**Gloved humanoid robot hand, right, with wrist and forearm**

**Who and why**
- We hire out greeting robots for receptions and fairs, and build and repair them ourselves. Visitors want to shake hands, and a rigid hand puts them off.

**What it must do**
- Shake hands with a controlled grip, about 200 times a day, and feel contact on every finger segment.
- Show an open hand, a fist, pointing and a V sign; open hand to fist within 1.5 s.
- Hold balls and cylinders 40 to 65 mm across, up to 0.3 kg.
- Feel soft wherever a visitor grasps it. The white glove comes off without tools.
- Move at the wrist at least 20° each way sideways and 40° up and down, at 150°/s.
- Survive a 30 N push on the palm with the wrist at the end of its travel.

**What it fits**
- Arm flange: 18 mm pilot, six M3 on a 28 mm circle, one 3 mm dowel on the same circle midway between two screws.
- Behind the flange face, a 45 mm cylinder round its axis belongs to the arm. Beside that, up to 35 mm may be used.
- At rest: 350 mm from fingertip to flange face, 140 wide, 90 high. Mass 1.5 kg at most.
- The robot holds the computer and battery. It offers six 24 V motor drivers with encoder inputs, 2 A each, a 5 V supply and one analogue input, on a 40-pin harness through the flange.

**Where it works**
- Indoors, dry, 10 to 35 °C.

**Building it**
- Two a year, at about €8,000 each with our own hours.
- We are a robot workshop with a small machine room. There is no budget for hard tooling, and one technician assembles the hand.
- A worn finger must be replaceable without stripping the forearm.

**Design reasoning**

**1. What the wrist has to lift**

I take the object at the middle of the palm, 113 mm from the wrist centre. It asks 0.3 × 9.81 × 0.113 = 0.33 N m. The hand's own weight adds about 0.3 N m (an estimate), so each wrist axis must hold about 0.63 N m. Every gram ahead of the wrist counts, and this decides where the motors go.

**2. Six drivers for fourteen finger joints**

The wrist takes two drivers and leaves four. Pointing and the V sign need the index and middle fingers to move alone. Thumb, ring and little finger can close together, and the thumb also has to swing under the palm. That makes four drives: index, middle, grip and thumb swing. A motor for every digit would need eight drivers, and two more geared motors out of the €8,000.

**3. Fingers that are soft all through**

Pin-jointed metal fingers would put hard knuckles into a visitor's palm and add a pin and a spring at every joint. Instead, each finger is a 15 mm silicone core, Shore A 40, with a 1.5 mm gel skin.
- Half-round notches of 6.5 mm radius leave 8.5 mm of silicone as the hinge. A rubber strip across each notch helps to straighten it.
- One 0.8 mm stainless wire bends all the notches. It runs 5.5 mm below the bending axis and takes 9.6 mm per notch at 80°, so 28.9 mm per three-joint finger.
- Acrylic plates stiffen the segments against twisting and shortening. An aluminium anchor takes the wire at the tip.

**4. One pull shared among three digits**

Three barrels on one drum would stop all three digits when the first one touches. I use a floating equaliser.
- The grip line pulls a sliding block with 344 N. The link line round its sheave carries 172 N each way.
- One end pulls a second block, whose sheave gives ring and little finger 86 N each.
- The other end turns a two-step pulley with radii of 4.5 and 13.5 mm, which gives the thumb 57 N.
- The 3:1 step also saves stroke. The first block travels (28.9 + 19.3/3)/2 = 17.7 mm. Without the step it would need 24.1 mm, and it has 23.6.
- On the second block the two pulls lie 12 mm apart, a couple of about 2.1 N m. A 17 mm shoe on a hardened 3 mm shaft must take it; the shaft's bending is still to be worked out.

**5. Fibre for the heavy lines, steel for the fingers**

The steel wire breaks at 480 N. That suits 86 N, but not the grip line's momentary 517 N. Grip and link lines are therefore 1 mm UHMWPE braid of 1,900 N, on wheels of at least 8 mm. Stopper knots set their length in the hand, but can halve the braid's strength and must be pull-tested; only the grip line's spliced eye has a crimped ferrule.

**6. Motors behind the wrist**

The index, middle and swing drives weigh 221 g. Set 60 mm ahead of the wrist they would add 0.13 N m and bring the load to 0.76 N m, more than the 0.66 that the up-and-down axis can hold. They lie across a cage 64 mm long inside, at a pitch of 19.3 mm, with the larger middle drive set lower so that they nest. The 20 W grip drive is 99.5 mm long, so it lies along the little-finger side and uses the room beside the arm.
- The index drum needs 50.7 N × 4.2 mm = 0.21 N m, the middle drum 67.8 × 6.2 = 0.42 and the grip drum 344 × 5 = 1.72.
- The grip drum has its own journal in a lined bush, which takes most of the line's pull off the gearhead.

**7. Two wrist axes through one point**

With the axes one behind the other, the hand would sit at least one gear flange (20.4 mm) further out. That adds about 0.12 N m and uses up nearly all that the rear axis can hold. I cross them in one milled block, 22 × 24 × 50 mm, with the up-and-down motor and its gear inside. The walls beside its 19.5 mm bores are 1.25 mm.
- Up and down: 11 mN m × 100 × 0.6 efficiency = 0.66 N m.
- Sideways: 4.9 mN m × 42/16 × 100 × 0.6 = 0.77 N m, by belt from a motor standing in the cage.
- A 30 N push on the palm makes 3.4 N m, and the gears bear 1.4 at peak. So the travel ends on solid faces about 17 mm from each axis, which take about 200 N. The small wrist bearings hold 272 N at rest.

**8. Wires across a moving wrist**

Seven PTFE-lined sheaths loop round the wrist with slack for its travel. The thumb's swing wire is a closed loop round a grooved wheel, so it drives both ways. The thumb's closing wire makes the most turns and loses about half its pull: an estimated 29 N arrive, and closing needs about 18 N.

**9. A palm on tubes**

Four aluminium tubes fan out from a milled base 8 mm thick and guide the wires as well. Firm silicone and then gel are cast round them. The yoke behind is one folded strip of 5052, which folds without cracking where 6061-T6 would not.

**10. Touch through one input**

Each of the fourteen segments has a film force sensor under its skin. A board in the cage is to select one at a time for the single analogue input, and bring motors and encoders to the 40-pin socket.

**Making two a year**
- Frame, blocks and wrist: milled 6061-T6, mostly from two opposite sides, with cross holes drilled in jigs.
- Drums, pulleys and sockets: turned. The drums' D bores are broached, so that a flat and not a set screw carries the torque.
- Cores: cast notch by notch in small moulds, nine shapes for fourteen shots. The seams lie across the acrylic plates, where the wire presses them shut.
- Skins: seven shapes, cast over the cores and parted at each hinge.
- Bought: motors, strain wave gears, bearings, belt, sensors, glove, wires and sheaths.

**Putting it together**
1. Cast each finger from the tip back; add sensors, leads and skin.
2. Bond the tubes into the base, cast the palm, and press in the thumb's bush.
3. Screw on the yoke, slide in the thumb's tube with its collar and wheel, and plug in the fingers.
4. Fit motor and gear in the cross, and the cross in the yoke.
5. Build the cage and equaliser, then hang the drives on it.
6. Join hand and cage; fit the belt.
7. Bond the sheaths in their seats, fit the swing wire, thread the others from the fingertips, crimp them, tie the lines and pull on the glove.

To change a finger, remove the crimp at its tip, loosen one screw and renew the sensor splice at the yoke.

**Check against the brief**
- Controlled handshake, 200 a day: to be tested. Wires and lines are replaceable.
- Contact on every segment: 14 sensors, one under each pad; feeling through gel and glove is to be tested.
- Four gestures: met by the separate index and middle drives.
- Fist in 1.5 s: met at rated speeds. Thumb swing 110/230 = 0.48 s, then fingers 80/130 = 0.62 s.
- Objects of 40 to 65 mm, 0.3 kg: to be tested, and the main risk. Only about 11 N of the thumb's pull is left for gripping once it has closed, about 3 N at its pad against a weight of 2.9 N, and soft joints may tilt and let an object roll out. The two-step pulley needs a smaller ratio and the first block more stroke; the first hand must prove it.
- Softness, and glove change without tools: to be tested. The metal base and yoke have at most cloth over them and need padding.
- Wrist travel: met, 25° and 45° each way.
- Wrist speed: 180 and 300°/s rated; to be tested with the full load, since the up-and-down axis has at most 5% torque in hand, before the sheaths' stiffness. Weigh the hand, and fit a stronger motor if it falls short.
- 30 N push at the end of travel: to be tested; stops and bearings are sized for it. In mid-travel the same push overloads the gears; that stays open until a slip clutch is added or you confirm that the arm gives way.
- Flange: met, 18 mm pilot, six M3 on 28 mm, 3 mm dowel hole midway.
- Room behind the face: met, 29 mm used, nothing nearer than 27 mm to the arm's axis.
- Envelope: met, 310 long, about 120 wide and 76 high.
- Mass: met, 1.3 kg.
- Drivers and inputs: drivers met, six motors at 24 V, 1.8 A at most; the single analogue input is still open. No line selects the sensors, so the board must step through them itself; its circuit is still to be drawn.
- Indoor use: suited to dry rooms only; there are no seals. Temperature range to be tested.
- Finger change: met, the forearm stays closed.
- Two a year without hard tooling: met by milling, turning and casting; the moulds aren't in the model yet.
- €8,000: not costed; quotes and the technician's hours must be added up. The shared grip motor, catalogue drives and repeated mould shapes serve it.

Also open: at full pull the first equaliser block has an estimated 0.7 mm of stroke left, which line creep can use up, so the stroke must be lengthened. There are no brakes, so a power cut may drop the wrist or keep a visitor's hand held; a safe release must be worked out. The encoders must find their zero at each power-on.

design.py (build123d, millimetres) builds the pieces and their assembly, and ends with product, the parts list, where each made piece names the folder of its shop programs. Its other words: bodies: what moves as one, the first standing still; joins: how the copies of a body hold; joints: a tree, each at 0 in the pose drawn; stops: copies that meet at the end of a range; couples: gears, screws, belts and cables; cables: drawn only; order: each copy with the way it comes from, and how far; show: about six seconds of the product at work; stands: false if it is held, hung or bolted down; mounted: what a wall, door or bench holds; slings: cloth or cord fast to two bodies; bends: pressed aside as the other moves; part_of: the larger machine; yearly: how many are made in a year; spec: the ratings, loads, sizes and flows of such a product; drives: what moves each axis; tools: tool points with their payload. Part 1 of 4:

FILE: design.py
import functools
import math
from collections import Counter
from typing import NamedTuple

from build123d import *

# x runs from the fingertip to the elbow, y toward the little finger, z out of the back of the hand.
# The plates of the frame are laid out from that one datum; turned, cast and bought pieces stand on their own axes.

X, Y, Z = Vector(1, 0, 0), Vector(0, 1, 0), Vector(0, 0, 1)
LOW = (Align.CENTER, Align.CENTER, Align.MIN)
HIGH = (Align.CENTER, Align.CENTER, Align.MAX)


def cos(degrees):
    return math.cos(math.radians(degrees))


def sin(degrees):
    return math.sin(math.radians(degrees))


def tan(degrees):
    return math.tan(math.radians(degrees))


def stand(at, axis=Z, x_dir=None):
    """The place of a piece whose own z lies along axis."""
    return Plane(origin=at, x_dir=x_dir, z_dir=axis).location


# ------------------------------------------------------------------ wrist
LENGTH = 310
AXIS_Z = 38                                   # height of the wrist centre and of the hand's middle plane
WRIST = Vector(208, 0, AXIS_Z)
PITCH_RANGE, ROLL_RANGE = 25, 45              # degrees each way
GEAR_RATIO = 100                              # size 5 strain wave gears
GEAR_SQUARE, GEAR_PILOT, GEAR_PCD = 20.4, 19.5, 23
GEAR_CORNERS = [(GEAR_PCD / 2 * cos(a), GEAR_PCD / 2 * sin(a)) for a in (45, 135, 225, 315)]
PITCH_GEAR_H, PITCH_OUT_D, PITCH_OUT_FLAT, PITCH_OUT_L, PITCH_IN_D = 7, 5, 2, 7.5, 3
ROLL_FLANGE_T, ROLL_BODY_L, ROLL_OUT_D, ROLL_OUT_PCD = 3, 9.6, 13, 9.8
CROSS_W, CROSS_H, CROSS_Y = 22, 24, (-24, 26)
PITCH_SEAT_L = 8.7                            # of the D bore that takes the pitch gear's output
CROSS_WALL_Y = (-14.3, -12.5)                 # the wall between roll gear and roll motor
CROSS_BOSS_D, CROSS_BOSS_H, STUB_D, STUB_Z, CAP_T = 12, 6, 6, 24, 3   # the boss bears on the gear's output; the stub stands 0.2 over the lower bearing
LEAD_SLOT_W, LEAD_SLOT_L, LEAD_SLOT_DEPTH = 3.6, 5, 3.5   # open to the cross's end, so that the roll motor goes in with its plug on
AXLE_STEPS = [(3, 3), (3.99, 5), (6, 1.5)]    # thread, shoulder and head of a shoulder screw, on which the bearing floats
PIN_D, PIN_L = 3, 8
# The wrist stops on solid faces: the cross on a nose of the root block, the yoke's arm on two lugs of the cross cap.
# A push of 30 N on the palm puts about 200 N on either, and no more on an MF104, which bears 272 N at rest
NOSE_Y, NOSE_Z = 9, (36, 49)
LUG_REACH, LUG_BACK, LUG_H = (14, 20), 4, 3.5
FORK_X, FORK_W = (196.5, 238), 24
UPPER_FORK_Z, LOWER_FORK_Z = (56, 60), (20, 23)
ROOT_X, ROOT_CHAMFER, FORK_SCREW_X, FORK_DOWEL_X, FORK_SCREW_Y = 227, 2.5, 230.5, 234.6, 9
TIE_HOLE = (223.3, -5.5)
YOKE_X, YOKE_T, YOKE_GAP, YOKE_H = 166, 3.04, 59, 22   # stock sheet
YOKE_NOTCH_X, YOKE_NOTCH_Z, YOKE_NOTCH_R = (184, 193), 35, 2   # way for three sheaths
BELT_PITCH, BELT_TEETH, BELT_W, BELT_T, BELT_Z, BELT_LINE = 1.5, 89, 3, 0.55, 72.2, 0.22
BIG_TEETH, SMALL_TEETH, TOOTH_D, TOOTH_SINK = 42, 16, 0.9, 0.15
BIG_R, SMALL_R = (round(n * BELT_PITCH / 2 / math.pi - BELT_LINE, 2) for n in (BIG_TEETH, SMALL_TEETH))
PITCH_MOTOR = Vector(250.7, 0, 63)
SHELF_T = 3
SHELF_OUTLINE = [(237, -10), (260, -10), (264.5, -7), (261.5, 2), (261.5, 10), (237, 10)]
ROLLER, ROLLER_TRAVEL = Vector(223.1, 5.5, 70.2), 2

# ------------------------------------------------------------------ cage
FRONT_X, REAR_X = (FORK_X[1], 242), (306, LENGTH)
FRONT_OUTLINE = [(-28.5, 30), (-21.5, 23), (20, 23), (27, 30), (27, 56), (20, 63), (-16.5, 63), (-22.5, 57), (-28.5, 38)]
REAR_OUTLINE = [(-23, 38), (-12, 18), (14, 18), (26, 30), (26, 40), (29, 46), (29, 55), (24, 60), (-18, 60), (-23, 55)]
FLANGE_PILOT, FLANGE_PCD, FLANGE_PIN_ANGLE = 18, 28, 30   # the face for the host's forearm twist
RAIL_Z, RAIL_WALL, RAIL_FLANGE_W, RAIL_FLANGE_T, RAIL_EDGE_R = (33, 57), 4.5, 7, 3, 2
NEAR_WALL_Y, FAR_WALL_Y = -21.5, 22           # the faces of the rails' walls that look toward the thumb
RAIL_PITCH, RAIL_HOLE_Z, RAIL_HOLE_OUT, RAIL_SCREW_Z = 9.3, 48.5, 3.75, (43, 53)
CAGE_MIDDLE = (FRONT_X[1] + REAR_X[0]) / 2
RAIL_HOLES_X = [CAGE_MIDDLE + RAIL_PITCH * k for k in range(-3, 4)]
DRUM_PLATE_Y = (-27, -23.5)
DRUM_PLATE_OUTLINE = [(242, 33), (242, 2.5), (262, 2.5), (266, 0), (282, 0), (300, 9), (306, 16), (306, 33)]
DRUM_PITCH, DRUM_GAP = 19.3, 0.9
SMALL_MOTOR_Z, MIDDLE_MOTOR_Z = 17, 11.6      # three motors lie across the cage, their ends 1.4 or more clear of the grip drive
POST_X, POST_W, POST_Z = (242, 247), 5, (2.5, 29.5)
ADJUSTER_STEPS, ADJUSTER_IN, THIN_NUT_H = [(3, 7), (4.5, 3.5)], 5, 1.5   # a hollow screw in the post tensions the swing wire
BOARD_L, BOARD_Z, BOARD_R, BOARD_T, BOARD_GAP = 63, (28.3, 52.5), 1, 1.2, 1
BOARD_SOCKETS = {"pitch": (264, 31.7), "swing": (274, 31.7), "index": (284, 31.7), "middle": (294, 31.7), "sensors": (270, 38.1),
                 "grip encoder": (285, 38.1), "grip": (298.5, 38), "roll": (263, 44.8), "host": (281.5, 45.2)}
SOCKET_H, PLUG_T, PLUG_H = 2.9, 2.8, 2.2      # JST SH
GRIP_SOCKET_H, GRIP_PLUG = 5.7, (5.8, 4.5, 2.9)   # JST PH

# ------------------------------------------------------------------ equaliser
# The grip motor pulls the pull block. The link line round its sheave draws the share block (ring and little finger)
# and the two-step pulley's small step
GRIP_MOTOR = Vector(325.5, 40, 35.5)
UPRIGHT_X = (FRONT_X[1], 246)
UPRIGHT_OUTLINE = [(12, 36), (26.5, 36), (26.5, 44), (33, 50.5), (53.7, 50.5), (53.7, 58), (51, 61.2), (46.2, 61.2), (46.2, 66.5), (44, 69), (12, 69)]   # notched for the link line's knot
DECK_Z = (RAIL_Z[1], 61)
BAR_X, BAR_W, BAR_Z, BAR_LEG = (UPRIGHT_X[1], 303.5), 12, (69, 72), 5
FRONT_LEG_W, FOOT_W, FOOT_T = 8.4, 5.6, 2.5
TWO_STEP = Vector(283, 21.8, DECK_Z[1] + 0.8)
WING_X, TONGUE_X, CROSSBAR_X, EAR_X = 297.5, 297.7, (304, 309), (319, 329)
DECK_OUTLINE = [(246, 10.2), (252, 10.2), (252, 15.8), (275, 15.8), (278, 13.6), (288, 13.6), (291, 15.8), (296.5, 15.8), (296.5, 9.8), (304, 9.8), (304, 51),
                (WING_X, 51), (WING_X, 36.5), (289, 30), (262, 30), (257, 37), (246, 37)]
STEADY_X, STEADY_BORE, STEADY_D, STEADY_LUG = (281.3, 285.3), 25.2, 28.2, (7, 15.5)   # a ring on the far rail bears the grip motor's weight
LINK_Z, THUMB_WIRE_Z, THUMB_TUBE_Y, THUMB_TUBE_Z, SHARE_Z = 63, 66.9, 32.5, 66.5, 54.4
IDLER_R, SHEAVE_R, PULLEY_W = 6.6, 4.5, 3     # radii to the line's middle
END_PLAY = 0.1                                # on each side of a pulley
IDLER = Vector(253.5, 32.9, LINK_Z)
MOTOR_WIRE_Y = 44.5
PULL_SHEAVE, SHARE_SHEAVE = Vector(271.6, MOTOR_WIRE_Y, LINK_Z), Vector(251.7, 40.4, SHARE_Z)
# A fist at the rated pull takes 37.9 of the share block's 40.5: 28.9 to bend, 7.3 as the cores shorten, 1.7 in wires and sheaths.
# It takes 22.9 of the pull block's 23.6. With the thumb held straight the share block gains 18.2 on the pull block, and has that room.
SHARE_STROKE, PULL_STROKE = 40.5, 23.6
PULL_BLOCK = ((268.7, 282), (37.6, 51.4), (56.8, 64.8))
PULL_FOOT_X, PULL_FOOT_Z = WING_X - PULL_STROKE, DECK_Z[1] + 0.5   # behind its foot the block passes over the deck, also when it tips in the play of its guides
EYE_PIN, EYE_PIN_L, EYE_SLOT_W, EYE_FLOOR_T = Vector(279.4, MOTOR_WIRE_Y, PULL_FOOT_Z), 6, 4.4, 1.2   # the grip line's spliced eye drops over this pin, under the cover
FERRULE_X, FERRULE = 283, (2.8, 2.1, 7)       # holds the eye's throat shut: outside, bore, length
COVER_T, GUIDE_D, GUIDE_Y, GUIDE_Z, GUIDE_L = 2.2, 2, (39.6, 49.2), 59, 58
SHARE_X, SHARE_TOP = 246.3, PULL_BLOCK[2][1] + COVER_T + 0.4
SHARE_COVER = ((SHARE_X, 256.4), (40.6, 52), (SHARE_TOP, SHARE_TOP + COVER_T))
# The link line and the fingers' wire pull 12 apart on the share block; a long shoe on a hardened shaft takes that couple
SHOE = ((SHARE_X, CROSSBAR_X[0] - SHARE_STROKE), (46, 54), (49.9, 56.5))
SHARE_POST, POST_RELIEF = ((SHARE_X, 249.9), (SHOE[1][0], SHARE_COVER[1][1]), (SHOE[2][1], SHARE_TOP)), (1.7, 2.5)   # its corner clears the pull block's sheave
SHARE_SHELF = ((SHARE_X, 255.7), (37.1, SHOE[1][0]), (SHOE[2][0], SHARE_Z - PULLEY_W / 2 - END_PLAY))   # carries the sheave
SHAFT_D, SHAFT_L, SHAFT_Y, SHAFT_Z = 3, 65, 50.3, sum(SHOE[2]) / 2
REAR_PULLEY = Vector(325, MOTOR_WIRE_Y, LINK_Z - IDLER_R)
BRACKET_Y, BRACKET_Z, EAR_GAP, EAR_T, EAR_ROOT_X = (29.6, 49.5), (49.2, DECK_Z[1]), 6, 5.5, 314
TONGUE_Y, SHAFT_LUG_Y = SHOE[1][0] - 0.3, 53.4   # the shoe passes beside the bracket's tongue, up to the lug that holds its shaft
FACE_PLATE_T, FACE_PLATE_TOP = 4.6, 53.5
WIRE_D = 0.8                                  # the digits' wires: 7 x 49 stainless, 480 N, for 86 N at most
# Grip line and link line are heat-set UHMWPE braid, 1900 N, which runs on wheels of 8 diameters; theirs have 8 to 12.
# They carry 344 and 172 N, half as much again at peak. They are tied to length with stopper knots, and changed without swaging
LINE_D, KNOT_D, KNOT_L = 1, 2.8, 3
END_D, END_L, END_HOLE = 2, 3, 1.3            # the sleeve swaged on a wire's end, and the hole that it bears on
SHEATH_D, LINER_D = 3.2, 1.8                  # PTFE-lined nylon tube between two seats; silicone tube in the fingers' bones and in the phalanges
THUMB_LINER_D = 2                             # PTFE tube 2 x 1 through the thumb bone's two bends, shut in between the lever and the root
BUNDLE_D = 8.4                                # of the sheaths in their sleeves of clear tape
PAIR_TIE, BUNDLE_TIE = (8.6, 3.6), (BUNDLE_D, BUNDLE_D)   # inside the ties round two sheaths and round four
LEAD_D, LEAD_HOLE, LEAD_HOLE_OUT = 0.4, 1.2, 2.5   # the sensors' leads have holes of their own beside the wires'

# ------------------------------------------------------------------ digits
# Under the glove: notched silicone cores in a gel skin, on roots that plug into the sockets of the bone pipes
CORE_D, SKIN_T, CLOTH_T = 15, 1.5, 0.6
SKIN_D = CORE_D + 2 * SKIN_T
PAD_Z, HINGE_Z, WIRE_Z = -6.5, 2.5, -3        # pad, bending axis and wire, from the finger's middle
NOTCH_R, CREASE_ANGLE, BEND_RANGE = 6.5, 37, 80
WIRE_OFFSET = HINGE_Z - WIRE_Z
STRIP, STRIP_Z = (16, 10, 1), 4.5             # rubber return strip, cast in across each notch
KEY_D, STRIP_KEYS, ROOT_KEYS = 2.5, (-5.5, 5.5), (-2.8, 2.8)   # holes in strip and root that the silicone fills
PLATE, LONG_PLATE, PLATE_Z = (8, 11, 1.5), (15, 11, 1.5), 0.5   # acrylic anti-twist plates, which also keep the phalanges from shortening
SENSOR = (4.5, 4.8, 0.3)
GUARD_D, GUARD_L, GUARD_FROM = 2.4, 4, 5.8
STOP_D, STOP_L, STOP_WELL_D, TIP_PAD = 3.6, 2.5, 3.8, 9.1   # the wire's stop lies in a well that is open to the fingertip
# Each wire ends on an aluminium anchor. Its flange spreads 57 N over 107 mm2, and its pierced tongue, cast in toward the hinge, keeps it from tilting
ANCHOR_D, ANCHOR_T, ANCHOR_X, ANCHOR_Z, ANCHOR_TONGUE_X, ANCHOR_HOLE = 12, 1.5, 10.8, -5, 4.5, 1.3
STOP_X, WIRE_LEAVES = ANCHOR_X + ANCHOR_T, NOTCH_R - 1                # the wire runs free from this far before each hinge to as far behind it
# The sensors' leads lie slack in a greased groove along the core's side, on the bending axis, and go down to each pad in the stiff middle of its phalanx
LEAD_GROOVE_W, LEAD_GROOVE_Y, LEAD_Y, PAD_GROOVE_R, ROOT_LEAD_Y = 1, 5.8, 6.3, 6.7, 2.2
SKIN_GAP = 1                                  # the skin is parted at each hinge, so that no seam is stretched there
ROOT_L, ROOT_FLANGE_T, ROOT_TONGUE_L, COLLAR_L = 11, 1.2, 5.3, 3
SPIGOT_D, SPIGOT_L, SPIGOT_FLAT, SPIGOT_PLAY, ROOT_SCREW_AT = 8, 5.8, 3, 0.03, 14
SOCKET_D, SOCKET_NECK_D, SOCKET_CUP_L, SOCKET_WALL = 12, 9, 6.5, 1
BONE_KINK_AT, BONE_END_X, BONE_Z, GLUE_GAP = 30, 165, AXIS_Z + WIRE_Z, 0.03
BONE_FAN = {"little": -13, "ring": -4, "middle": 4, "index": 11}       # 0, 9, 17 and 24 degrees apart
# The thumb's swing axis points at the middle of a grasp, so the thumb comes round under the heel of the palm with its pad toward the fingers
PIVOT, PIVOT_SKEW, PIVOT_RISE, SWING_RANGE = Vector(157, -15.5, 32.5), 19, 20, 110
PIVOT_WAY = Vector(cos(PIVOT_RISE) * cos(PIVOT_SKEW), -cos(PIVOT_RISE) * sin(PIVOT_SKEW), sin(PIVOT_RISE))
PIVOT_INBOARD = Vector(sin(PIVOT_SKEW), cos(PIVOT_SKEW), 0)           # angles round the swing axis count from here, over the top
THUMB_BONE_X, THUMB_ROLL = 146.5, 80
HOUSING_D, HOUSING_S = 8, (0.6, 15.2)         # acetal bush of the swing axis
SPOT_FACE_D, SPOT_FACE_DEPTH = 9, 2.4         # square to the swing axis, where the drill starts the bush's seat in the palm base
HOUSING_GROOVE, HOUSING_GROOVE_S = (7.2, 2.2), 4.2   # a set screw in it keeps the bush from creeping out
THUMB_COLLAR_D, THUMB_COLLAR_BORE, THUMB_COLLAR_L = 7, 5.2, 1.2   # bonded on the bone where its bend begins; it takes a push on the thumb to the bush's face
# The thumb lever is a grooved wheel; the thumb's own sheath is seated in its middle. The swing wire is a loop that draws it both ways,
# by a swaged ball in its rim, so the drive's 0.43 N m holds the thumb against 21 N at its tip
SWING_R, LEVER_HUB_D, LEVER_ARBOR_L, LEVER_LEAD_R, LEVER_LEAD_D = 6.3, 7.5, 6, 2.6, 1
SWING_LEAVES, LEVER_SCREW_ANGLE = {"swing": (120, 1), "swing back": (280, -1)}, 270   # where each run leaves the groove, and its way round
BALL_D, BALL_R, BALL_ANGLE = 2.4, 5.9, 330
LEVER_BORE_L, LEVER_GRIP_L, LEVER_SCREW_AT, DOG = 10, 7.8, 5.35, (2, 0.9)   # the screw's dog point fills a hole in the bone's wall
SEAT_DEPTH = 1.6                              # of a sheath in the yoke and in the lever; both ends of each sheath are bonded in


class Pipe(NamedTuple):
    d: float
    wall: float
    bend_r: float
    socket: str
    seat_l: float       # how deep it is bonded in its socket


FINGER_PIPE, THUMB_PIPE = Pipe(6.35, 0.9, 30, "Knuckle socket", 8), Pipe(5, 1, 8, "Thumb socket", 6.5)


class Digit(NamedTuple):
    knuckle: tuple      # where the first notch lies
    splay: float        # toward the thumb
    roll: float
    links: tuple        # the phalanges, from the knuckle out
    glove: tuple        # (distance from the knuckle, width, shift toward the thumb) of the cloth


# Here the core is cast notch by notch, with its seams in the stiff middles of the phalanges, across the
# anti-twist plates, where the wire presses them shut; the skin is then cast on the finished core, all its phalanges in one cure
PHALANX = {"Index proximal": 28.1, "Middle proximal": 37.8, "Ring proximal": 28.9, "Long link": 21, "Little link": 18.2, "Long tip": 21.5, "Little tip": 18.1}
DIGITS = {
    "index": Digit((76, -26, AXIS_Z), 15, 0, ("Index proximal", "Long link", "Long tip"), ((8, 19.8, 0), (34, 20.2, 0), (56, 20.6, 0))),
    "middle": Digit((80.7, -4.2, AXIS_Z), 4, 0, ("Middle proximal", "Long link", "Long tip"), ((18, 21.4, 0), (44, 21.8, 0), (66, 22.2, -0.6))),
    "ring": Digit((79.5, 17.2, AXIS_Z), 0, 0, ("Ring proximal", "Long link", "Long tip"), ((10, 20.8, 0), (32, 22.6, -0.4), (56, 22.4, 0))),
    "little": Digit((86, 37.4, AXIS_Z), -3.5, 0, ("Little link", "Little link", "Little tip"), ((8, 19.6, 0), (24, 19.6, 0), (39, 19.8, 0))),
    "thumb": Digit((113.5, -47.1, 37.5), 3, -THUMB_ROLL, ("Long link", "Long tip"), ((2, 21.6, 1.2), (14, 22, 1.4), (28, 20.2, 0.3))),
}
FINGERS = list(BONE_FAN)
PIPE = {digit: THUMB_PIPE if digit == "thumb" else FINGER_PIPE for digit in DIGITS}

# ------------------------------------------------------------------ palm and glove
BASE_X, BASE_W, BASE_H, BASE_R = (158, YOKE_X), 61, 23, 10
PALM_ROOT_X, PALM_ROOT_Z, PALM_ROOT_MARGIN = 113, (AXIS_Z - 8, AXIS_Z + 3), 4.5
THUMB_POCKET, THUMB_POCKET_TOP = [(143.3, -14.7), (BASE_X[0], -13.8)], AXIS_Z + 0.6  # room for the thumb's bone to swing
TROUGH_W, TROUGH_L, TROUGH_BARE_X = 8.6, 36, 139   # the thumb's bone slides in along its axis through this, close under the index bone
THENAR_Y, SCREW_WELL_D = -35.5, 3.2
NECK_X, TIE_W, TIE_T = 162, 2.5, 1           # the band is stitched to the cuff
# Rows: x, y from and to, z from and to about the middle plane
PALM_ROWS = [(62, -24, 12, -5, 3.4, 2.6, 3), (67, -30, 18, -6, 7.4, 2.8, 3), (74, -33, 26, -8, 10.8, 3, 3.4), (80, -33.8, 36, -10.5, 12.4, 3, 3.6),
             (87, -33.4, 43.5, -12.3, 13.2, 3, 3.4), (96, -33.4, 45.3, -13, 13.6, 3, 3.4), (108, -33.8, 44.6, -13.6, 14, 2.9, 3.8), (122, -34, 42, -14, 14.3, 2.8, 3.2),
             (140, -34, 39, -14, 14.3, 2.9, 3), (152, -34, 36.6, -14, 14, 3.3, 3.3), (158, -32.8, 33.6, -13.6, 13.6, 3.9, 3.9), (NECK_X, -31.4, 31.4, -13.1, 13.1, 4, 4)]
THENAR_ROWS = [(108, -55, -33, -6, 5, 2.2, 2.2), (113, -58, -30, -9, 8, 2.3, 2.3), (120, -58.2, -27, -11.5, 9.8, 2.4, 2.4), (130, -55, -24, -13, 10, 2.4, 2.6),
               (140, -49.6, -23, -12.5, 9, 2.4, 2.6), (150, -42.6, -23, -10.5, 6.5, 2.3, 2.4), (160, -32.6, -24, -5.5, 1.5, 2.2, 2.2)]
CUFF_ROWS = [PALM_ROWS[-1], (164.6, -31.4, 31.4, -13.1, 13.1, 4, 4), (167, -34.5, 34.2, -15, 15, 4.8, 4.8), (171, -39, 36.6, -16.6, 16.6, 4.8, 4.8),
             (176, -45, 38, -17.4, 17.4, 4.2, 4.2), (182, -51.5, 40, -18, 18, 3.6, 3.6), (191, -55, 41.5, -18.6, 18.6, 3.3, 3.3)]
CUFF_RIM = [(181, -58), (183.5, -47), (186, -33), (189.6, -13), (185.4, 3), (188, 15), (186.8, 27), (181.5, 39), (178, 47)]
CUFF_FOLDS, CUFF_FOLD_DEPTH, CUFF_FOLD_RUN = 13, 1.7, 10
CUFF_BACK_Z, CUFF_BACK_W = 12.2, 21           # the cuff's back lies down between the yoke's arms, and so stays under the belt when the hand is raised


# ------------------------------------------------------------------ bought drives
class Drive(NamedTuple):
    label: str
    gearhead: tuple     # diameter, length, grams; None without one
    motor: tuple        # diameter, length, grams with the encoder
    encoder: tuple
    pilot: float
    shaft: tuple        # diameter, length, distance of the flat from the axis
    screw: float
    pcd: float
    angles: tuple
    place: Location

    @property
    def length(self):
        return (self.gearhead[1] if self.gearhead else 0) + self.motor[1] + self.encoder[1]

    @property
    def holes(self):
        return [(self.pcd / 2 * cos(a), self.pcd / 2 * sin(a)) for a in self.angles]


def across(step, z):
    return stand((CAGE_MIDDLE + step * DRUM_PITCH, DRUM_PLATE_Y[1], z), -Y, X)


# Sizes and screw patterns of catalogue units with these ratings
DRIVES = {
    "Grip": Drive("DC gear motor 25 mm 24 V 20 W, planetary 128:1 on ball bearings, with encoder", (26, 39.5, 98), (25, 54.5, 138), (16, 5.5), 10, (5, 13.5, 2), 2.5, 20, (45, 135, 225, 315), stand(GRIP_MOTOR, X, Z)),
    "Index": Drive("DC gear motor 17 mm 24 V 4.5 W, planetary 84:1 on ball bearings, with encoder", (16, 22.7, 26), (17, 25.4, 29), (16, 5.5), 6, (3, 11, 1.1), 2, 12, (90, 270), across(1, SMALL_MOTOR_Z)),
    "Middle": Drive("DC gear motor 21 mm 24 V 6 W, planetary 109:1 on ball bearings, with encoder", (22, 39, 66), (21, 29, 45), (18, 5.5), 10, (4, 9, 1.5), 2, 17, (90, 210, 330), across(0, MIDDLE_MOTOR_Z)),
    "Swing": Drive("DC gear motor 17 mm 24 V 4.5 W, planetary 157:1 on ball bearings, with encoder", (16, 22.7, 26), (17, 25.4, 29), (16, 5.5), 6, (3, 11, 1.1), 2, 12, (90, 270), across(-1, SMALL_MOTOR_Z)),
    "Pitch": Drive("DC motor 17 mm 24 V 5 W with encoder", None, (17, 27, 31), (16, 4), 6, (2, 11.5, 0.75), 2, 12, (0, 180), stand(PITCH_MOTOR, Z, X)),
    "Roll": Drive("DC motor 19 mm 24 V 11 W with encoder", None, (19, 34, 52), (16, 4), 6, (2, 9, 0.75), 2, 13, (0, 180), stand((WRIST.X, CROSS_WALL_Y[1], AXIS_Z), -Y, X)),
}
PILOT_L, SHAFT_INSIDE, FACE_THREAD = 1.5, 4, 4
# Bearings: bore, outside, width, flange diameter and thickness
BEARINGS = {"623": (3, 10, 4, 0, 0), "MF84": (4, 8, 3, 9.2, 0.6), "MF104": (4, 10, 4, 11.6, 0.8)}
BEARING_PRESS = 0.01
# The two-step pulley's lower bearing is pressed onto its journal on the bench. It then slips into the deck, down to its flange,
# and is bonded there with retaining compound, so that no press force passes its balls
BONDED_SEAT_D = BEARINGS["MF104"][1] + 0.02
# PTFE-lined bushes: bore, outside, length. They carry the shoe, both sheaves, the idler's 344 N and the rear pulley's 487 N
SMALL_BUSH, LARGE_BUSH, BUSH_OVERSIZE = (3, 4.5, 3), (5, 7, 5), 0.03
DRUM_BUSH = (8, 10, 3)                        # in the face plate, in one bore with the gearhead's pilot; it takes the grip line's pull off the gearhead


def bearing_seat(size):
    return BEARINGS[size][1] - BEARING_PRESS


# ------------------------------------------------------------------ turned pieces
LEAD_IN = 0.3


class Turned(NamedTuple):
    steps: list         # (diameter, length) along z from 0
    bores: list = []    # the same for the inside, through
    shaft: tuple = ()   # diameter and flat of the D that is broached from the bore

    @property
    def length(self):
        return sum(length for _, length in self.steps)

    def lead_ins(self, end):
        """The chamfers outside and inside at the first (0) or last (-1) end, where there is metal for them."""
        (outside, length), bore = self.steps[end], self.bores[end][0] if self.bores else 0
        wide = outside - bore >= 2
        return LEAD_IN * (wide and length >= 1.5), round(LEAD_IN + (self.shaft[0] - bore) / 2, 2) if self.shaft else LEAD_IN * (wide and bore > 0)


def sheave(r, bore, hub=()):
    steps = [*hub, (2 * r + 1.4, 0.85), (2 * r - LINE_D, 1.3), (2 * r + 1.4, 0.85), *hub]
    return Turned(steps, [(bore, sum(length for _, length in steps))])


def broach_pilot(flat):
    return round(2 * flat - 0.1, 1)


def drum(name, *steps):
    """Its D bore carries the torque; the screw on the flat only takes up the play and holds it on."""
    d, _, flat = DRIVES[name].shaft
    return Turned(list(steps), [(broach_pilot(flat), sum(length for _, length in steps))], (d, flat))


def housing():
    (groove_d, groove_l), outside = HOUSING_GROOVE, HOUSING_D + 0.05
    front, rear = (abs(s - HOUSING_GROOVE_S) - groove_l / 2 for s in HOUSING_S)
    return Turned([(outside, front), (groove_d, groove_l), (outside, rear)], [(THUMB_PIPE.d + 0.1, HOUSING_S[1] - HOUSING_S[0])])


def bone_socket(pipe):
    cup_l = SOCKET_CUP_L + SOCKET_WALL
    return Turned([(SOCKET_D, cup_l), (SOCKET_NECK_D, pipe.seat_l)], [(SPIGOT_D, SOCKET_CUP_L), (round(pipe.d - 0.8, 1), SOCKET_WALL), (pipe.d + GLUE_GAP, pipe.seat_l)])


def lever():
    rim = 2 * SWING_R + 1.2
    steps = [(LEVER_HUB_D, 3), (rim, 1.85), (2 * SWING_R - WIRE_D, 1.3), (rim, 1.55), (LEVER_HUB_D, LEVER_ARBOR_L)]
    return Turned(steps, [(THUMB_PIPE.d + GLUE_GAP, LEVER_BORE_L), (END_HOLE, sum(length for _, length in steps) - LEVER_BORE_L)])


TURNED = {
    "Grip drum": drum("Grip", (DRUM_BUSH[0] - 0.01, DRUM_BUSH[2] + 0.3), (15, 0.8), (9, 2.2), (15, 1), (9, 4.4)),
    "Index drum": drum("Index", (14, 0.8), (7.6, 1.7), (13.5, 0.8), (7.5, 3.6)),   # each drum's outer flange holds its wire's end
    "Middle drum": drum("Middle", (15, 0.8), (11.6, 3), (18.5, 0.8)),
    "Swing drum": drum("Swing", (14, 0.8), (10, 1.7), (13.5, 0.8), (7.5, 3.3)),
    # Its lower bearing locates it; the upper journal slides in its bearing, with 0.55 of float
    "Two-step pulley": Turned([(4, 4), (5, 0.15), (10.6, 0.45), (8, 1.3), (30, 2.55), (26.2, 1.3), (30, 0.6), (5, 0.9), (3.99, 3.55)]),
    "Return idler": sheave(IDLER_R, SMALL_BUSH[1]),
    "Rear pulley": sheave(IDLER_R, LARGE_BUSH[1], hub=[(9.5, (EAR_GAP - PULLEY_W) / 2 - END_PLAY)]),
    "Sheave": sheave(SHEAVE_R, SMALL_BUSH[1]),
    "Stud": Turned([(4.2, 0.5), (3, 7.3)]),
    "Share stud": Turned([(4.2, 0.5), (3, 6.1)]),
    "Roller spacer": Turned([(5, ROLLER.Z - UPPER_FORK_Z[1])], [(3.1, ROLLER.Z - UPPER_FORK_Z[1])]),
    "Pulley sleeve": Turned([(LARGE_BUSH[0] - 0.02, EAR_GAP)], [(3.1, EAR_GAP)]),
    **{pipe.socket: bone_socket(pipe) for pipe in (FINGER_PIPE, THUMB_PIPE)},
    "Thumb housing": housing(),
    "Thumb collar": Turned([(THUMB_COLLAR_D, THUMB_COLLAR_L)], [(THUMB_COLLAR_BORE, THUMB_COLLAR_L)]),
    "Thumb lever": lever(),
    "Belt pulley": Turned([(9, 3.2), (2 * BIG_R, 3.5)], [(PITCH_IN_D, 6.7)]),
}
LEVER = TURNED["Thumb lever"]
SWING_GROOVE_AT = sum(length for _, length in LEVER.steps[:2]) + LEVER.steps[2][1] / 2
HAND_DRIVES = ("Grip", "Index", "Middle", "Swing")
DRUM_SCREW = {"Grip": (3, 3, 9.5), "Index": (2, 4, 5.3), "Middle": (2, 4, 2.3), "Swing": (2, 2.5, 5)}   # thread, length, place along the drum
# Each run of wire: its drum, where it meets the barrel, its way round, the degrees that stay wound when the hand is open, and its lane
# The swing loop's return run ends beyond the arc that its other run winds onto, so that the two lie side by side and never cross.
DRUM_RUNS = {"grip": ("Grip", -90, -1, 315, 0), "index": ("Index", 84, -1, 135, 0), "middle": ("Middle", -90, 1, 180, 0),
             "swing": ("Swing", 90, -1, 60, 0.4), "swing back": ("Swing", -90, 1, 340, -0.4)}
BARREL = {name: 2 if name == "Grip" else 1 for name in HAND_DRIVES}   # which of a drum's steps it is
DRUM_R = {name: (TURNED[name + " drum"].steps[BARREL[name]][0] + (LINE_D if name == "Grip" else WIRE_D)) / 2 for name in HAND_DRIVES}
DRUM_PLACE = {name: DRIVES[name].place * Pos(0, 0, FACE_PLATE_T - DRUM_BUSH[2] if name == "Grip" else DRUM_GAP + DRUM_PLATE_Y[1] - DRUM_PLATE_Y[0]) for name in HAND_DRIVES}
SMALL_STEP_R, LARGE_STEP_R = ((TURNED["Two-step pulley"].steps[k][0] + d) / 2 for k, d in ((3, LINE_D), (5, WIRE_D)))
TWO_STEP_JOURNAL, DISC_HOLE_D, DISC_HOLE_R, DISC_HOLE_ANGLE = BEARINGS["MF104"][2], 4.5, 8.3, 128
LINK_END_ANGLE, THUMB_END_ANGLE = DISC_HOLE_ANGLE + 45, DISC_HOLE_ANGLE + 90   # where the two wires end in the disc
BIG_PULLEY_Z = UPPER_FORK_Z[1] + PITCH_GEAR_H + 0.3
SMALL_PULLEY = Turned([(9, 3.2), (12, 0.7), (2 * SMALL_R, 3.6), (12, 0.7)], [(DRIVES["Pitch"].shaft[0], 8.2)])
SMALL_PULLEY_Z, PULLEY_SCREW_AT = PITCH_MOTOR.Z + SHELF_T + 0.5, 1.6


# ------------------------------------------------------------------ places worked out from the sizes
def spot(place, x=0, y=0, z=0):
    return (place * Pos(x, y, z)).position


def heading(place, x=0, y=0, z=0):
    return spot(place, x, y, z) - place.position


def knuckle(digit):
    """A digit's frame: x along it, z out of its back."""
    d = DIGITS[digit]
    return Pos(d.knuckle) * Rot(0, 0, 180 + d.splay) * Rot(d.roll, 0, 0)


def notches(digit):
    lengths = [PHALANX[link] for link in DIGITS[digit].links]
    return [sum(lengths[:k]) for k in range(len(lengths) + 1)]


def phalanx(digit, k):
    return knuckle(digit) * Pos(notches(digit)[k], 0, 0)


def is_tip(link):
    return link.endswith("tip")


def pad_middle(link):
    return TIP_PAD if is_tip(link) else PHALANX[link] / 2


def plate_size(link):
    return LONG_PLATE if link.endswith("proximal") else PLATE


def plate_middle(link):
    return PHALANX[link] - NOTCH_R - LONG_PLATE[0] / 2 if link.endswith("proximal") else PHALANX[link] / 2


def shots(digit):
    """Where each shot of a core starts and ends."""
    stations, links = notches(digit), DIGITS[digit].links
    ends = [-ROOT_L, *[x - min(PHALANX[link], PHALANX["Long link"]) / 2 for x, link in zip(stations[1:], links[:-1])], stations[-1]]
    return list(zip(ends, ends[1:]))


def core_name(digit, k):
    return (DIGITS[digit].links[k] if k else digit.capitalize() + " proximal") + " core"


def guards(digit):
    """(phalanx, start, length): one at each mouth of the wire's channel, or one for both in a short link. Phalanx -1 is the root."""
    found = [(-1, -GUARD_FROM - GUARD_L, GUARD_L)]
    for k, (x, link) in enumerate(zip(notches(digit), DIGITS[digit].links)):
        channel = round(PHALANX[link] - 2 * GUARD_FROM, 1)
        spans = [(0, GUARD_L)] if is_tip(link) else [(0, GUARD_L), (channel - GUARD_L, GUARD_L)] if channel > 2 * GUARD_L else [(0, channel)]
        found += [(k, x + GUARD_FROM + start, length) for start, length in spans]
    return found


def socket_place(digit):
    k = knuckle(digit)
    return stand(spot(k, -ROOT_L, 0, WIRE_Z), heading(k, x=-1), heading(k, z=1))


def on_pivot(s):
    return PIVOT + PIVOT_WAY * s


def round_pivot(s, angle):
    """A place on the swing axis, with its x turned that far from inboard."""
    return stand(on_pivot(s), PIVOT_WAY, PIVOT_INBOARD) * Rot(0, 0, angle)


def at_x(point, way, x):
    return point + way * ((x - point.X) / way.X)


def bone_corners(digit):
    """The centre line of a bone pipe, from its seat in the knuckle socket toward the wrist."""
    start, back = spot(socket_place(digit), z=SOCKET_CUP_L + SOCKET_WALL), heading(knuckle(digit), x=-1)
    if digit == "thumb":
        return [start, at_x(start, back, THUMB_BONE_X), at_x(PIVOT, PIVOT_WAY, THUMB_BONE_X), on_pivot(LEVER_S + LEVER_GRIP_L)]
    kink = spot(knuckle(digit), -BONE_KINK_AT, 0, WIRE_Z)
    end = at_x(kink, bone_way(digit), BONE_END_X)
    return [start, end] if BONE_FAN[digit] == DIGITS[digit].splay else [start, kink, end]


def bone_way(finger):
    return Vector(cos(BONE_FAN[finger]), sin(BONE_FAN[finger]), 0)


def bone_at(finger, x):
    return at_x(bone_corners(finger)[-1], bone_way(finger), x)


def drum_end(run_name):
    """Where the wire's sleeve, or the line's knot, bears on the drum's outer flange, clear of the hub."""
    name, meets, turn, wound, _ = DRUM_RUNS[run_name]
    steps, hub = TURNED[name + " drum"].steps, BARREL[name] + 2
    reach = max(DRUM_R[name] + 0.2, *[(d + (KNOT_D if name == "Grip" else END_D)) / 2 + 0.1 for d, _ in steps[hub:]], 0)
    return Rot(0, 0, meets + turn * wound) * Pos(reach, 0, sum(length for _, length in steps[:hub]))


def post_seat(run_name):
    """Where a run of wire, straight off its drum, leaves the post's front face, and its way there."""
    name, meets, turn, *_ = DRUM_RUNS[run_name]
    centre, way = DRUM_PLACE[name].position, Vector(sin(meets), 0, -cos(meets)) * turn
    return at_x(Vector(centre.X + DRUM_R[name] * cos(meets), POST_WIRE_Y, centre.Z + DRUM_R[name] * sin(meets)), way, POST_X[0]), way


def swing_seat(run_name):
    """The same for a run that comes off the thumb lever and leaves the yoke's near arm."""
    angle, turn = SWING_LEAVES[run_name]
    off, way = spot(SWING_WHEEL, SWING_R * cos(angle), SWING_R * sin(angle)), heading(SWING_WHEEL, -sin(angle), cos(angle)) * turn
    return off + way * ((NEAR_YOKE_Y - off.Y) / way.Y), way


LEVER_S, ROOT_KEY_X = HOUSING_S[1] + END_PLAY, ROOT_FLANGE_T + ROOT_TONGUE_L / 2 - ROOT_L
SPOT_FACE_MOUTH = at_x(PIVOT, PIVOT_WAY, BASE_X[1])
SPOT_FACE = SPOT_FACE_MOUTH - PIVOT_WAY * SPOT_FACE_DEPTH
ANCHOR_KEY_X = (ANCHOR_TONGUE_X + ANCHOR_X) / 2
STRAIGHT_BONE_L = round((bone_corners("middle")[1] - bone_corners("middle")[0]).length, 1)
PHALANGES = [(digit, k, link) for digit, d in DIGITS.items() for k, link in enumerate(d.links)]
PLATED = [(digit, k, link) for digit, k, link in PHALANGES if not is_tip(link)]
LEVER_PLACE, SWING_WHEEL = round_pivot(LEVER_S, 0), round_pivot(LEVER_S + SWING_GROOVE_AT, 0)
BALL_PLACE = Rot(0, 0, BALL_ANGLE) * stand((BALL_R, 0, SWING_GROOVE_AT), Y)
NEAR_YOKE_Y = -YOKE_GAP / 2 - YOKE_T
SWING_SEATS = {run_name: swing_seat(run_name) for run_name in SWING_LEAVES}
WEB_SEATS = {finger: bone_at(finger, YOKE_X) + X * YOKE_T for finger in FINGERS}
AXLE_PLACES = {"pitch": stand((WRIST.X, 0, STUB_Z + AXLE_STEPS[0][1]), -Z), "roll": stand((WRIST.X, CROSS_Y[1] + CAP_T - AXLE_STEPS[0][1], AXIS_Z), Y)}
ROLL_PILOT_PLACE = stand((WRIST.X, NEAR_YOKE_Y, AXIS_Z), Y)
PITCH_HUB = stand((WRIST.X, 0, AXIS_Z + CROSS_H / 2), Z, -X)
PITCH_GEAR_PLACE = Pos(WRIST.X, 0, UPPER_FORK_Z[1])
ROLL_GEAR_PLACE = stand((WRIST.X, CROSS_Y[0], AXIS_Z), -Y, X)
ROLL_OUT_HOLES = [(ROLL_OUT_PCD / 2 * cos(a), ROLL_OUT_PCD / 2 * sin(a)) for a in (0, 120, 240)]
ROLL_OUT_Z = YOKE_GAP / 2 + CROSS_Y[0]
BOARD_Y = NEAR_WALL_Y + RAIL_WALL + BOARD_GAP
BOARD_PLACE = stand((CAGE_MIDDLE, BOARD_Y, RAIL_HOLE_Z), Y, X)
BAR_Y = (TWO_STEP.Y - BAR_W / 2, TWO_STEP.Y + BAR_W / 2)
EAR_Y = (MOTOR_WIRE_Y - EAR_GAP / 2 - EAR_T, MOTOR_WIRE_Y + EAR_GAP / 2 + EAR_T)
LINK_Y = (PULL_SHEAVE.Y - SHEAVE_R, PULL_SHEAVE.Y + SHEAVE_R)
SHARE_R = SHEAVE_R - (LINE_D - WIRE_D) / 2
SHARE_Y = {"ring": SHARE_SHEAVE.Y - SHARE_R, "little": SHARE_SHEAVE.Y + SHARE_R}
TWO_STEP_PLACE = Pos(TWO_STEP - Z * TWO_STEP_JOURNAL)
DISC_Z = [sum(length for _, length in TURNED["Two-step pulley"].steps[:k]) for k in (4, 7)]
LINK_END = Rot(0, 0, LINK_END_ANGLE) * Pos(SMALL_STEP_R + 0.2, 0, DISC_Z[1] - KNOT_L - 0.1)
THUMB_END = Rot(0, 0, THUMB_END_ANGLE) * stand((DISC_HOLE_R + math.sqrt(DISC_HOLE_D ** 2 - END_D ** 2) / 2, 0, THUMB_WIRE_Z - TWO_STEP_PLACE.position.Z), -X)
SHARE_END = stand((SHARE_X, LINK_Y[1], LINK_Z), -X)
POST_WIRE_Y = DRUM_PLATE_Y[0] - POST_W / 2
POST_SEATS = {run_name: post_seat(run_name) for run_name in DRUM_RUNS if run_name != "grip"}
ADJUSTER_PLACE = stand(POST_SEATS["swing back"][0] + X * ADJUSTER_IN, -X)


# ------------------------------------------------------------------ screws
# Every screw and nut is set with thread locker, and every pressed stud, post and dowel with retaining compound.
class Screws(NamedTuple):
    kind: str
    d: float
    length: float
    way: Vector         # in which the shanks point
    spots: list         # under the head; the top of a countersunk head or of a set screw
    grip: float = 0     # what they clamp

    @property
    def piece(self):
        return f"{self.kind} screw M{self.d:g}x{self.length:g}"


STANDARD = {"Cap": "ISO4762", "Countersunk": "ISO10642", "Button": "ISO7380", "Set": "ISO4026"}
HEADS = {"Cap": {2: (3.8, 2, 1.5), 2.5: (4.5, 2.5, 2), 3: (5.5, 3, 2.5)}, "Countersunk": {2: (4.48, 1.24, 1.3), 2.5: (5.6, 1.55, 1.5), 3: (6.72, 1.86, 2)},
         "Button": {3: (5.7, 1.65, 2)}, "Set": {2: (2, 0, 0.9), 2.5: (2.5, 0, 1.3), 3: (3, 0, 1.5)}}   # diameter, height, key
THREAD_PITCH, CLEARANCE = {2: 0.4, 2.5: 0.45, 3: 0.5}, {2: 2.2, 2.5: 2.7, 3: 3.2}


def face_screws(name, length, grip):
    drive = DRIVES[name]
    return Screws("Countersunk", drive.screw, length, heading(drive.place, z=-1), [spot(drive.place, x, y, grip) for x, y in drive.holes], grip)


def set_screw(d, length, place, flat, z, kind="Set"):
    """It comes along the place's x and bears on a flat that far from the axis."""
    return Screws(kind, d, length, heading(place, x=-1), [spot(place, flat + length, 0, z)])


def rail_screws(kind, length, x, way, wall_y, grip):
    return Screws(kind, 2.5, length, way, [(x, wall_y + RAIL_WALL / 2, z) for z in RAIL_SCREW_Z], grip)


SIDES = (-FORK_SCREW_Y, FORK_SCREW_Y)
LEGS_X = (BAR_X[0] + BAR_LEG / 2, BAR_X[1] - BAR_LEG / 2)
SCREWS = {
    "root": Screws("Cap", 2.5, 10, -X, [(FRONT_X[1], y, z) for y in SIDES for z in (34, 44)], 4),
    "upper fork": Screws("Cap", 2.5, 10, -Z, [(FORK_SCREW_X, y, UPPER_FORK_Z[1]) for y in SIDES], 4),
    "lower fork": Screws("Cap", 2.5, 8, Z, [(FORK_SCREW_X, y, LOWER_FORK_Z[0]) for y in SIDES], 3),
    "pitch gear": Screws("Cap", 2, 10, -Z, [spot(PITCH_GEAR_PLACE, x, y, PITCH_GEAR_H) for x, y in GEAR_CORNERS], PITCH_GEAR_H),
    "pitch hub": set_screw(2.5, 4, PITCH_HUB, PITCH_OUT_FLAT, CROSS_BOSS_H / 2),
    "pitch motor": face_screws("Pitch", 6, SHELF_T),
    "shelf": Screws("Countersunk", 2, 8, -Z, [(sum(FRONT_X) / 2, y, PITCH_MOTOR.Z + SHELF_T) for y in (-6, 6)], SHELF_T),
    "big pulley": set_screw(2, 3, stand((WRIST.X, 0, BIG_PULLEY_Z), Z, -X), 1.1, PULLEY_SCREW_AT),
    "small pulley": set_screw(2, 3, Pos(PITCH_MOTOR.X, 0, SMALL_PULLEY_Z), DRIVES["Pitch"].shaft[2], PULLEY_SCREW_AT),
    "roller": Screws("Button", 3, 20, -Z, [ROLLER + Z * BEARINGS["623"][2]]),
    "roll motor": face_screws("Roll", 5, CROSS_WALL_Y[1] - CROSS_WALL_Y[0]),
    "roll gear": Screws("Cap", 2, 8, Y, [spot(ROLL_GEAR_PLACE, x, y, ROLL_FLANGE_T) for x, y in GEAR_CORNERS], ROLL_FLANGE_T),
    "cross cap": Screws("Countersunk", 2, 6, -Y, [(WRIST.X + x, CROSS_Y[1] + CAP_T, AXIS_Z + z) for x, z in GEAR_CORNERS], CAP_T),
    "roll flange": Screws("Countersunk", 2, 6, Y, [spot(ROLL_GEAR_PLACE, x, y, ROLL_OUT_Z + YOKE_T) for x, y in ROLL_OUT_HOLES], YOKE_T),
    "palm": Screws("Cap", 2.5, 8, -X, [(YOKE_X + YOKE_T, y, z) for y, z in ((-9, 44.5), (21, 44.5), (-2.3, 30), (18, 30))], YOKE_T),
    "lever": set_screw(3, 4, round_pivot(LEVER_S, LEVER_SCREW_ANGLE), THUMB_PIPE.d / 2 - DOG[1], LEVER_SCREW_AT, "Dog-point"),
    "housing": set_screw(2, 4, round_pivot(0, 270), HOUSING_GROOVE[0] / 2, HOUSING_GROOVE_S),
    "near rail front": rail_screws("Cap", 10, FRONT_X[0], X, NEAR_WALL_Y, 4),
    "far rail front": rail_screws("Cap", 16, FRONT_X[0], X, FAR_WALL_Y, 8),
    "near rail rear": rail_screws("Countersunk", 10, LENGTH, -X, NEAR_WALL_Y, 4),
    "far rail rear": rail_screws("Countersunk", 10, LENGTH, -X, FAR_WALL_Y, 4),
    "drum plate": Screws("Cap", 2, 8, -Z, [(x, NEAR_WALL_Y - RAIL_HOLE_OUT, RAIL_Z[0] + RAIL_FLANGE_T) for x in RAIL_HOLES_X[::6]], RAIL_FLANGE_T),

    "drum plate flush": Screws("Countersunk", 2, 6, -Z, [(x, NEAR_WALL_Y - RAIL_HOLE_OUT, RAIL_Z[0] + RAIL_FLANGE_T) for x in RAIL_HOLES_X[1::2]], RAIL_FLANGE_T),
    "steady": Screws("Cap", 2, 8, Y, [(sum(STEADY_X) / 2, FAR_WALL_Y, RAIL_SCREW_Z[1])], RAIL_WALL),
    "post": Screws("Cap", 2, 8, Y, [(POST_X[1] - 2, DRUM_PLATE_Y[0] - POST_W, z) for z in (8.3, 18.4)], POST_W),
    "board": Screws("Button", 3, 6, -Y, [(x, BOARD_Y + BOARD_T, RAIL_HOLE_Z) for x in RAIL_HOLES_X[::6]], BOARD_T + BOARD_GAP),
    "deck": Screws("Countersunk", 2.5, 8, -Z, [(x, FAR_WALL_Y + RAIL_WALL / 2, DECK_Z[1]) for x in (264, 291.5)], 4),
    "bar front": Screws("Cap", 2, 8, X, [(UPRIGHT_X[0], y, 66.3) for y in (17.9, 22.1)], 4),
    "bar foot": Screws("Cap", 2.5, 6, -Z, [(x, BAR_Y[0] - FOOT_W / 2, DECK_Z[1] + FOOT_T) for x in LEGS_X], FOOT_T),
    "bracket": Screws("Cap", 2.5, 10, -Z, [(300.2, 34.9, DECK_Z[1])], 4),
    "bracket flush": Screws("Countersunk", 2.5, 10, -Z, [(300.8, 43.4, DECK_Z[1])], 4),
    "shell top": Screws("Countersunk", 2.5, 8, -Z, [(310.7, 43, DECK_Z[1])]),   # these two take the host's forearm shell
    "shell side": Screws("Cap", 2, 4, Y, [(303.5, DRUM_PLATE_Y[0], 23)]),
    "rear pulley": Screws("Cap", 3, 20, -Y, [(REAR_PULLEY.X, EAR_Y[1], REAR_PULLEY.Z)], EAR_Y[1] - EAR_Y[0]),
    "face plate": Screws("Cap", 2, 10, -X, [(GRIP_MOTOR.X + FACE_PLATE_T, y, 51.3) for y in (EAR_Y[0] + EAR_T / 2, EAR_Y[1] - EAR_T / 2)], FACE_PLATE_T),
    "pull cover": Screws("Countersunk", 2, 5, -Z, [(EYE_PIN.X - 0.3, MOTOR_WIRE_Y + y, PULL_BLOCK[2][1] + COVER_T) for y in (-4.2, 4.2)], COVER_T),
    "share cover": Screws("Countersunk", 2, 5, -Z, [(sum(SHARE_POST[0]) / 2, 49.4, SHARE_COVER[2][1])], COVER_T),
    "Grip motor": face_screws("Grip", 8, FACE_PLATE_T),
    **{name + " motor": face_screws(name, 6, DRUM_PLATE_Y[1] - DRUM_PLATE_Y[0]) for name in HAND_DRIVES[1:]},
    **{name + " drum": set_screw(d, length, DRUM_PLACE[name], DRIVES[name].shaft[2], z, "Cap" if name == "Index" else "Set") for name, (d, length, z) in DRUM_SCREW.items()},
    **{digit: set_screw(2.5, 3, socket_place(digit), SPIGOT_FLAT, ROOT_SCREW_AT - ROOT_L) for digit in DIGITS},
}
DOWEL_D, DOWEL_L = 2, 8
PRESS_2, SLIP_2, PRESS_3 = 2, 2.02, 2.98      # reamed for pins: m6 dowels are a light press in a nominal hole
DOWELS = {"upper fork": [(FORK_DOWEL_X, y, UPPER_FORK_Z[1] - DOWEL_L) for y in SIDES], "lower fork": [(FORK_DOWEL_X, y / 2, LOWER_FORK_Z[0]) for y in SIDES],
          "bracket": [(302.2, y, DECK_Z[1] - DOWEL_L) for y in (31.3, 39.2)], "deck": [(x, FAR_WALL_Y + RAIL_WALL / 2, DECK_Z[1] - DOWEL_L) for x in (258.5, 296)],
          "bar": [(x, 20, DECK_Z[0]) for x in LEGS_X], "upright": [(UPRIGHT_X[0], FAR_WALL_Y + RAIL_WALL / 2, z) for z in (38.5, 48)]}
DOWEL_WAY = {name: X if name == "upright" else Z for name in DOWELS}


# ------------------------------------------------------------------ hole tables
class Drilling(NamedTuple):
    at: Vector          # the mouth
    way: Vector
    d: float
    depth: float        # of the full diameter or thread
    kind: str = "drill"  # or ream, tap, or flat for a flat bottom
    through: bool = True
    sink: float = 0     # diameter of the 90 degree countersink or lead-in

    @property
    def core(self):
        """Diameter and depth of what is drilled first."""
        if self.kind == "tap":
            return self.d - THREAD_PITCH[self.d], self.depth + (0 if self.through else 1.6 * THREAD_PITCH[self.d])
        if self.kind == "ream":
            return round(self.d - 0.2, 1), self.depth + (0 if self.through else 0.6)
        return self.d, self.depth

    @property
    def lead(self):
        """How far before its mouth the drill of a slanted hole meets the metal."""
        return 0.3 * self.d if max(map(abs, self.way)) < 0.999 else 0


def drilled(at, way, d, depth, **more):
    return Drilling(Vector(at), Vector(way), d, depth, **more)


def seat(at, way, d, depth, through=True):
    return drilled(at, way, d, depth, kind="ream", through=through, sink=round(d + 2 * LEAD_IN, 1))


def clear(name, depth=None, start=0):
    s = SCREWS[name]
    sink = HEADS[s.kind][s.d][0] if s.kind == "Countersunk" else 0
    return [drilled(Vector(p) + s.way * start, s.way, CLEARANCE[s.d], depth or s.grip, sink=sink) for p in s.spots]


def tapped(name, through=0):
    s = SCREWS[name]
    return [drilled(Vector(p) + s.way * s.grip, s.way, s.d, through or s.length - s.grip + 0.7, kind="tap", through=bool(through)) for p in s.spots]


def radial_tap(d, outside, bore, z, way=X):
    return drilled(way * outside / 2 + Z * z, -way, d, (outside - bore) / 2 + 0.7, kind="tap")


def pilot(name, depth):
    drive = DRIVES[name]
    return [drilled(spot(drive.place, z=depth), heading(drive.place, z=-1), drive.pilot, depth, kind="ream")]


def dowel_holes(name, level, way, depth, d=SLIP_2, through=True):
    """level: where the mouths lie along the dowels' axis."""
    axis = DOWEL_WAY[name]
    return [drilled(Vector(p) + axis * (level - axis.dot(Vector(p))), way, d, depth, kind="ream", through=through) for p in DOWELS[name]]


def axle_tap(name, depth):
    place = AXLE_PLACES[name]
    return drilled(spot(place, z=AXLE_STEPS[0][1]), heading(place, z=-1), AXLE_STEPS[0][0], depth, kind="tap")


def sheath_seat(at, way, depth, seat_depth):
    return [drilled(at, way, SHEATH_D + 0.1, seat_depth, through=False), drilled(at, way, WIRE_D + 0.4, depth)]


def guide_holes(x, d, depth, **more):
    return [drilled((x, y, GUIDE_Z), X, d, depth, **more) for y in GUIDE_Y]


def rail_holes(wall_y, wall_spots, flange_spots):
    return ([drilled((x, wall_y, RAIL_HOLE_Z), Y, 3, RAIL_WALL, kind="tap") for x in wall_spots]
            + [drilled((x, wall_y - RAIL_HOLE_OUT, RAIL_Z[0]), Z, CLEARANCE[2], RAIL_FLANGE_T) for x in flange_spots])


def drum_holes(name):
    steps = TURNED[name + " drum"].steps
    d, _, z = DRUM_SCREW[name]
    outside = steps[next(k for k in range(len(steps)) if sum(length for _, length in steps[:k + 1]) > z)][0]
    return [radial_tap(d, outside, 2 * DRIVES[name].shaft[2], z),
            *[drilled(drum_end(run_name).position, -Z, END_HOLE, steps[BARREL[name] + 1][1]) for run_name, (owner, *_) in DRUM_RUNS.items() if owner == name]]


def disc_holes(r, d, angles):
    return [drilled((r * cos(a), r * sin(a), DISC_Z[1]), -Z, d, DISC_Z[1] - DISC_Z[0]) for a in angles]


def knot_pocket(end, depth):
    """A knot's pocket, and the line's hole on from its floor."""
    mouth, way = spot(end, z=KNOT_L + 0.1), heading(end, z=-1)
    return [drilled(mouth, way, KNOT_D + 0.2, KNOT_L + 0.1, through=False), drilled(mouth, way, END_HOLE, depth)]


def ball_pocket():
    way, rim = X.rotate(Axis.Z, BALL_ANGLE), LEVER.steps[1][0] / 2
    return drilled(way * rim + Z * SWING_GROOVE_AT, -way, BALL_D + 0.1, round(rim - BALL_R + 0.7, 1), through=False)


def shaft_hole(x, d, depth, through=True):
    return seat((x, SHAFT_Y, SHAFT_Z), X, d, depth, through)


def set_screw_tap(name, before, depth):
    """From that far before the screw's top."""
    s = SCREWS[name]
    return drilled(s.spots[0] - s.way * before, s.way, s.d, depth, kind="tap")


HOLES = {
    "Front plate": clear("root") + clear("near rail front") + clear("far rail front", 4) + tapped("shelf"),
    "Rear plate": clear("near rail rear") + clear("far rail rear") + [seat((LENGTH, 0, AXIS_Z), -X, FLANGE_PILOT, 4)]
    + [drilled((LENGTH, FLANGE_PCD / 2 * sin(a), AXIS_Z + FLANGE_PCD / 2 * cos(a)), -X, 3, 4, kind="tap") for a in range(0, 360, 60)]
    + [drilled((LENGTH, FLANGE_PCD / 2 * sin(FLANGE_PIN_ANGLE), AXIS_Z + FLANGE_PCD / 2 * cos(FLANGE_PIN_ANGLE)), -X, PIN_D, 4, kind="ream")],
    "Near rail": rail_holes(NEAR_WALL_Y, RAIL_HOLES_X, RAIL_HOLES_X[::2]) + clear("drum plate flush") + tapped("near rail front") + tapped("near rail rear"),
    "Far rail": rail_holes(FAR_WALL_Y, RAIL_HOLES_X[1:], RAIL_HOLES_X[1:]) + tapped("far rail front") + tapped("far rail rear") + tapped("deck") + clear("steady")
    + dowel_holes("deck", RAIL_Z[1], -Z, 4, PRESS_2, False) + dowel_holes("upright", UPRIGHT_X[1], X, 4, PRESS_2, False),
    "Motor steady": tapped("steady"),
    "Drum plate": [h for name in HAND_DRIVES[1:] for h in clear(name + " motor") + pilot(name, DRUM_PLATE_Y[1] - DRUM_PLATE_Y[0])]
    + tapped("drum plate") + tapped("drum plate flush") + [h for name in ("post", "shell side") for h in tapped(name, DRUM_PLATE_Y[1] - DRUM_PLATE_Y[0])],
    "Sheath post": clear("post") + [h for run_name, (at, way) in POST_SEATS.items() if run_name != "swing back" for h in sheath_seat(at, -way, 5.2, 2)]
    + [drilled(POST_SEATS["swing back"][0], X, ADJUSTER_STEPS[0][0], POST_X[1] - POST_X[0], kind="tap")],
    "Root block": tapped("root") + tapped("upper fork") + tapped("lower fork")
    + dowel_holes("upper fork", UPPER_FORK_Z[0], -Z, 4, PRESS_2, False) + dowel_holes("lower fork", LOWER_FORK_Z[1], Z, 5, PRESS_2, False),
    "Upper fork": clear("upper fork") + tapped("pitch gear", 4) + dowel_holes("upper fork", UPPER_FORK_Z[1], -Z, 4)
    + [seat(PITCH_GEAR_PLACE.position, -Z, GEAR_PILOT, 4), drilled((*TIE_HOLE, UPPER_FORK_Z[1]), -Z, 3.5, 4)],
    "Lower fork": clear("lower fork") + dowel_holes("lower fork", LOWER_FORK_Z[1], -Z, 3) + [seat((WRIST.X, 0, LOWER_FORK_Z[1]), -Z, bearing_seat("MF104"), 3)],
    "Motor shelf": clear("shelf") + clear("pitch motor") + pilot("Pitch", SHELF_T),
    "Wrist cross": [drilled((WRIST.X, y, AXIS_Z), way, GEAR_PILOT, abs(wall - y), kind="flat", through=False) for y, wall, way in zip(CROSS_Y, CROSS_WALL_Y, (Y, -Y))]
    + clear("roll motor") + pilot("Roll", CROSS_WALL_Y[1] - CROSS_WALL_Y[0]) + tapped("roll gear") + tapped("cross cap")
    + [axle_tap("pitch", 5), drilled(spot(PITCH_HUB, z=CROSS_BOSS_H), -Z, broach_pilot(PITCH_OUT_FLAT), PITCH_SEAT_L, sink=PITCH_OUT_D + 2 * LEAD_IN),
       drilled(spot(PITCH_HUB, CROSS_BOSS_D / 2, 0, CROSS_BOSS_H / 2), X, 2.5, 4.7, kind="tap")],
    "Cross cap": clear("cross cap") + [axle_tap("roll", CAP_T)],
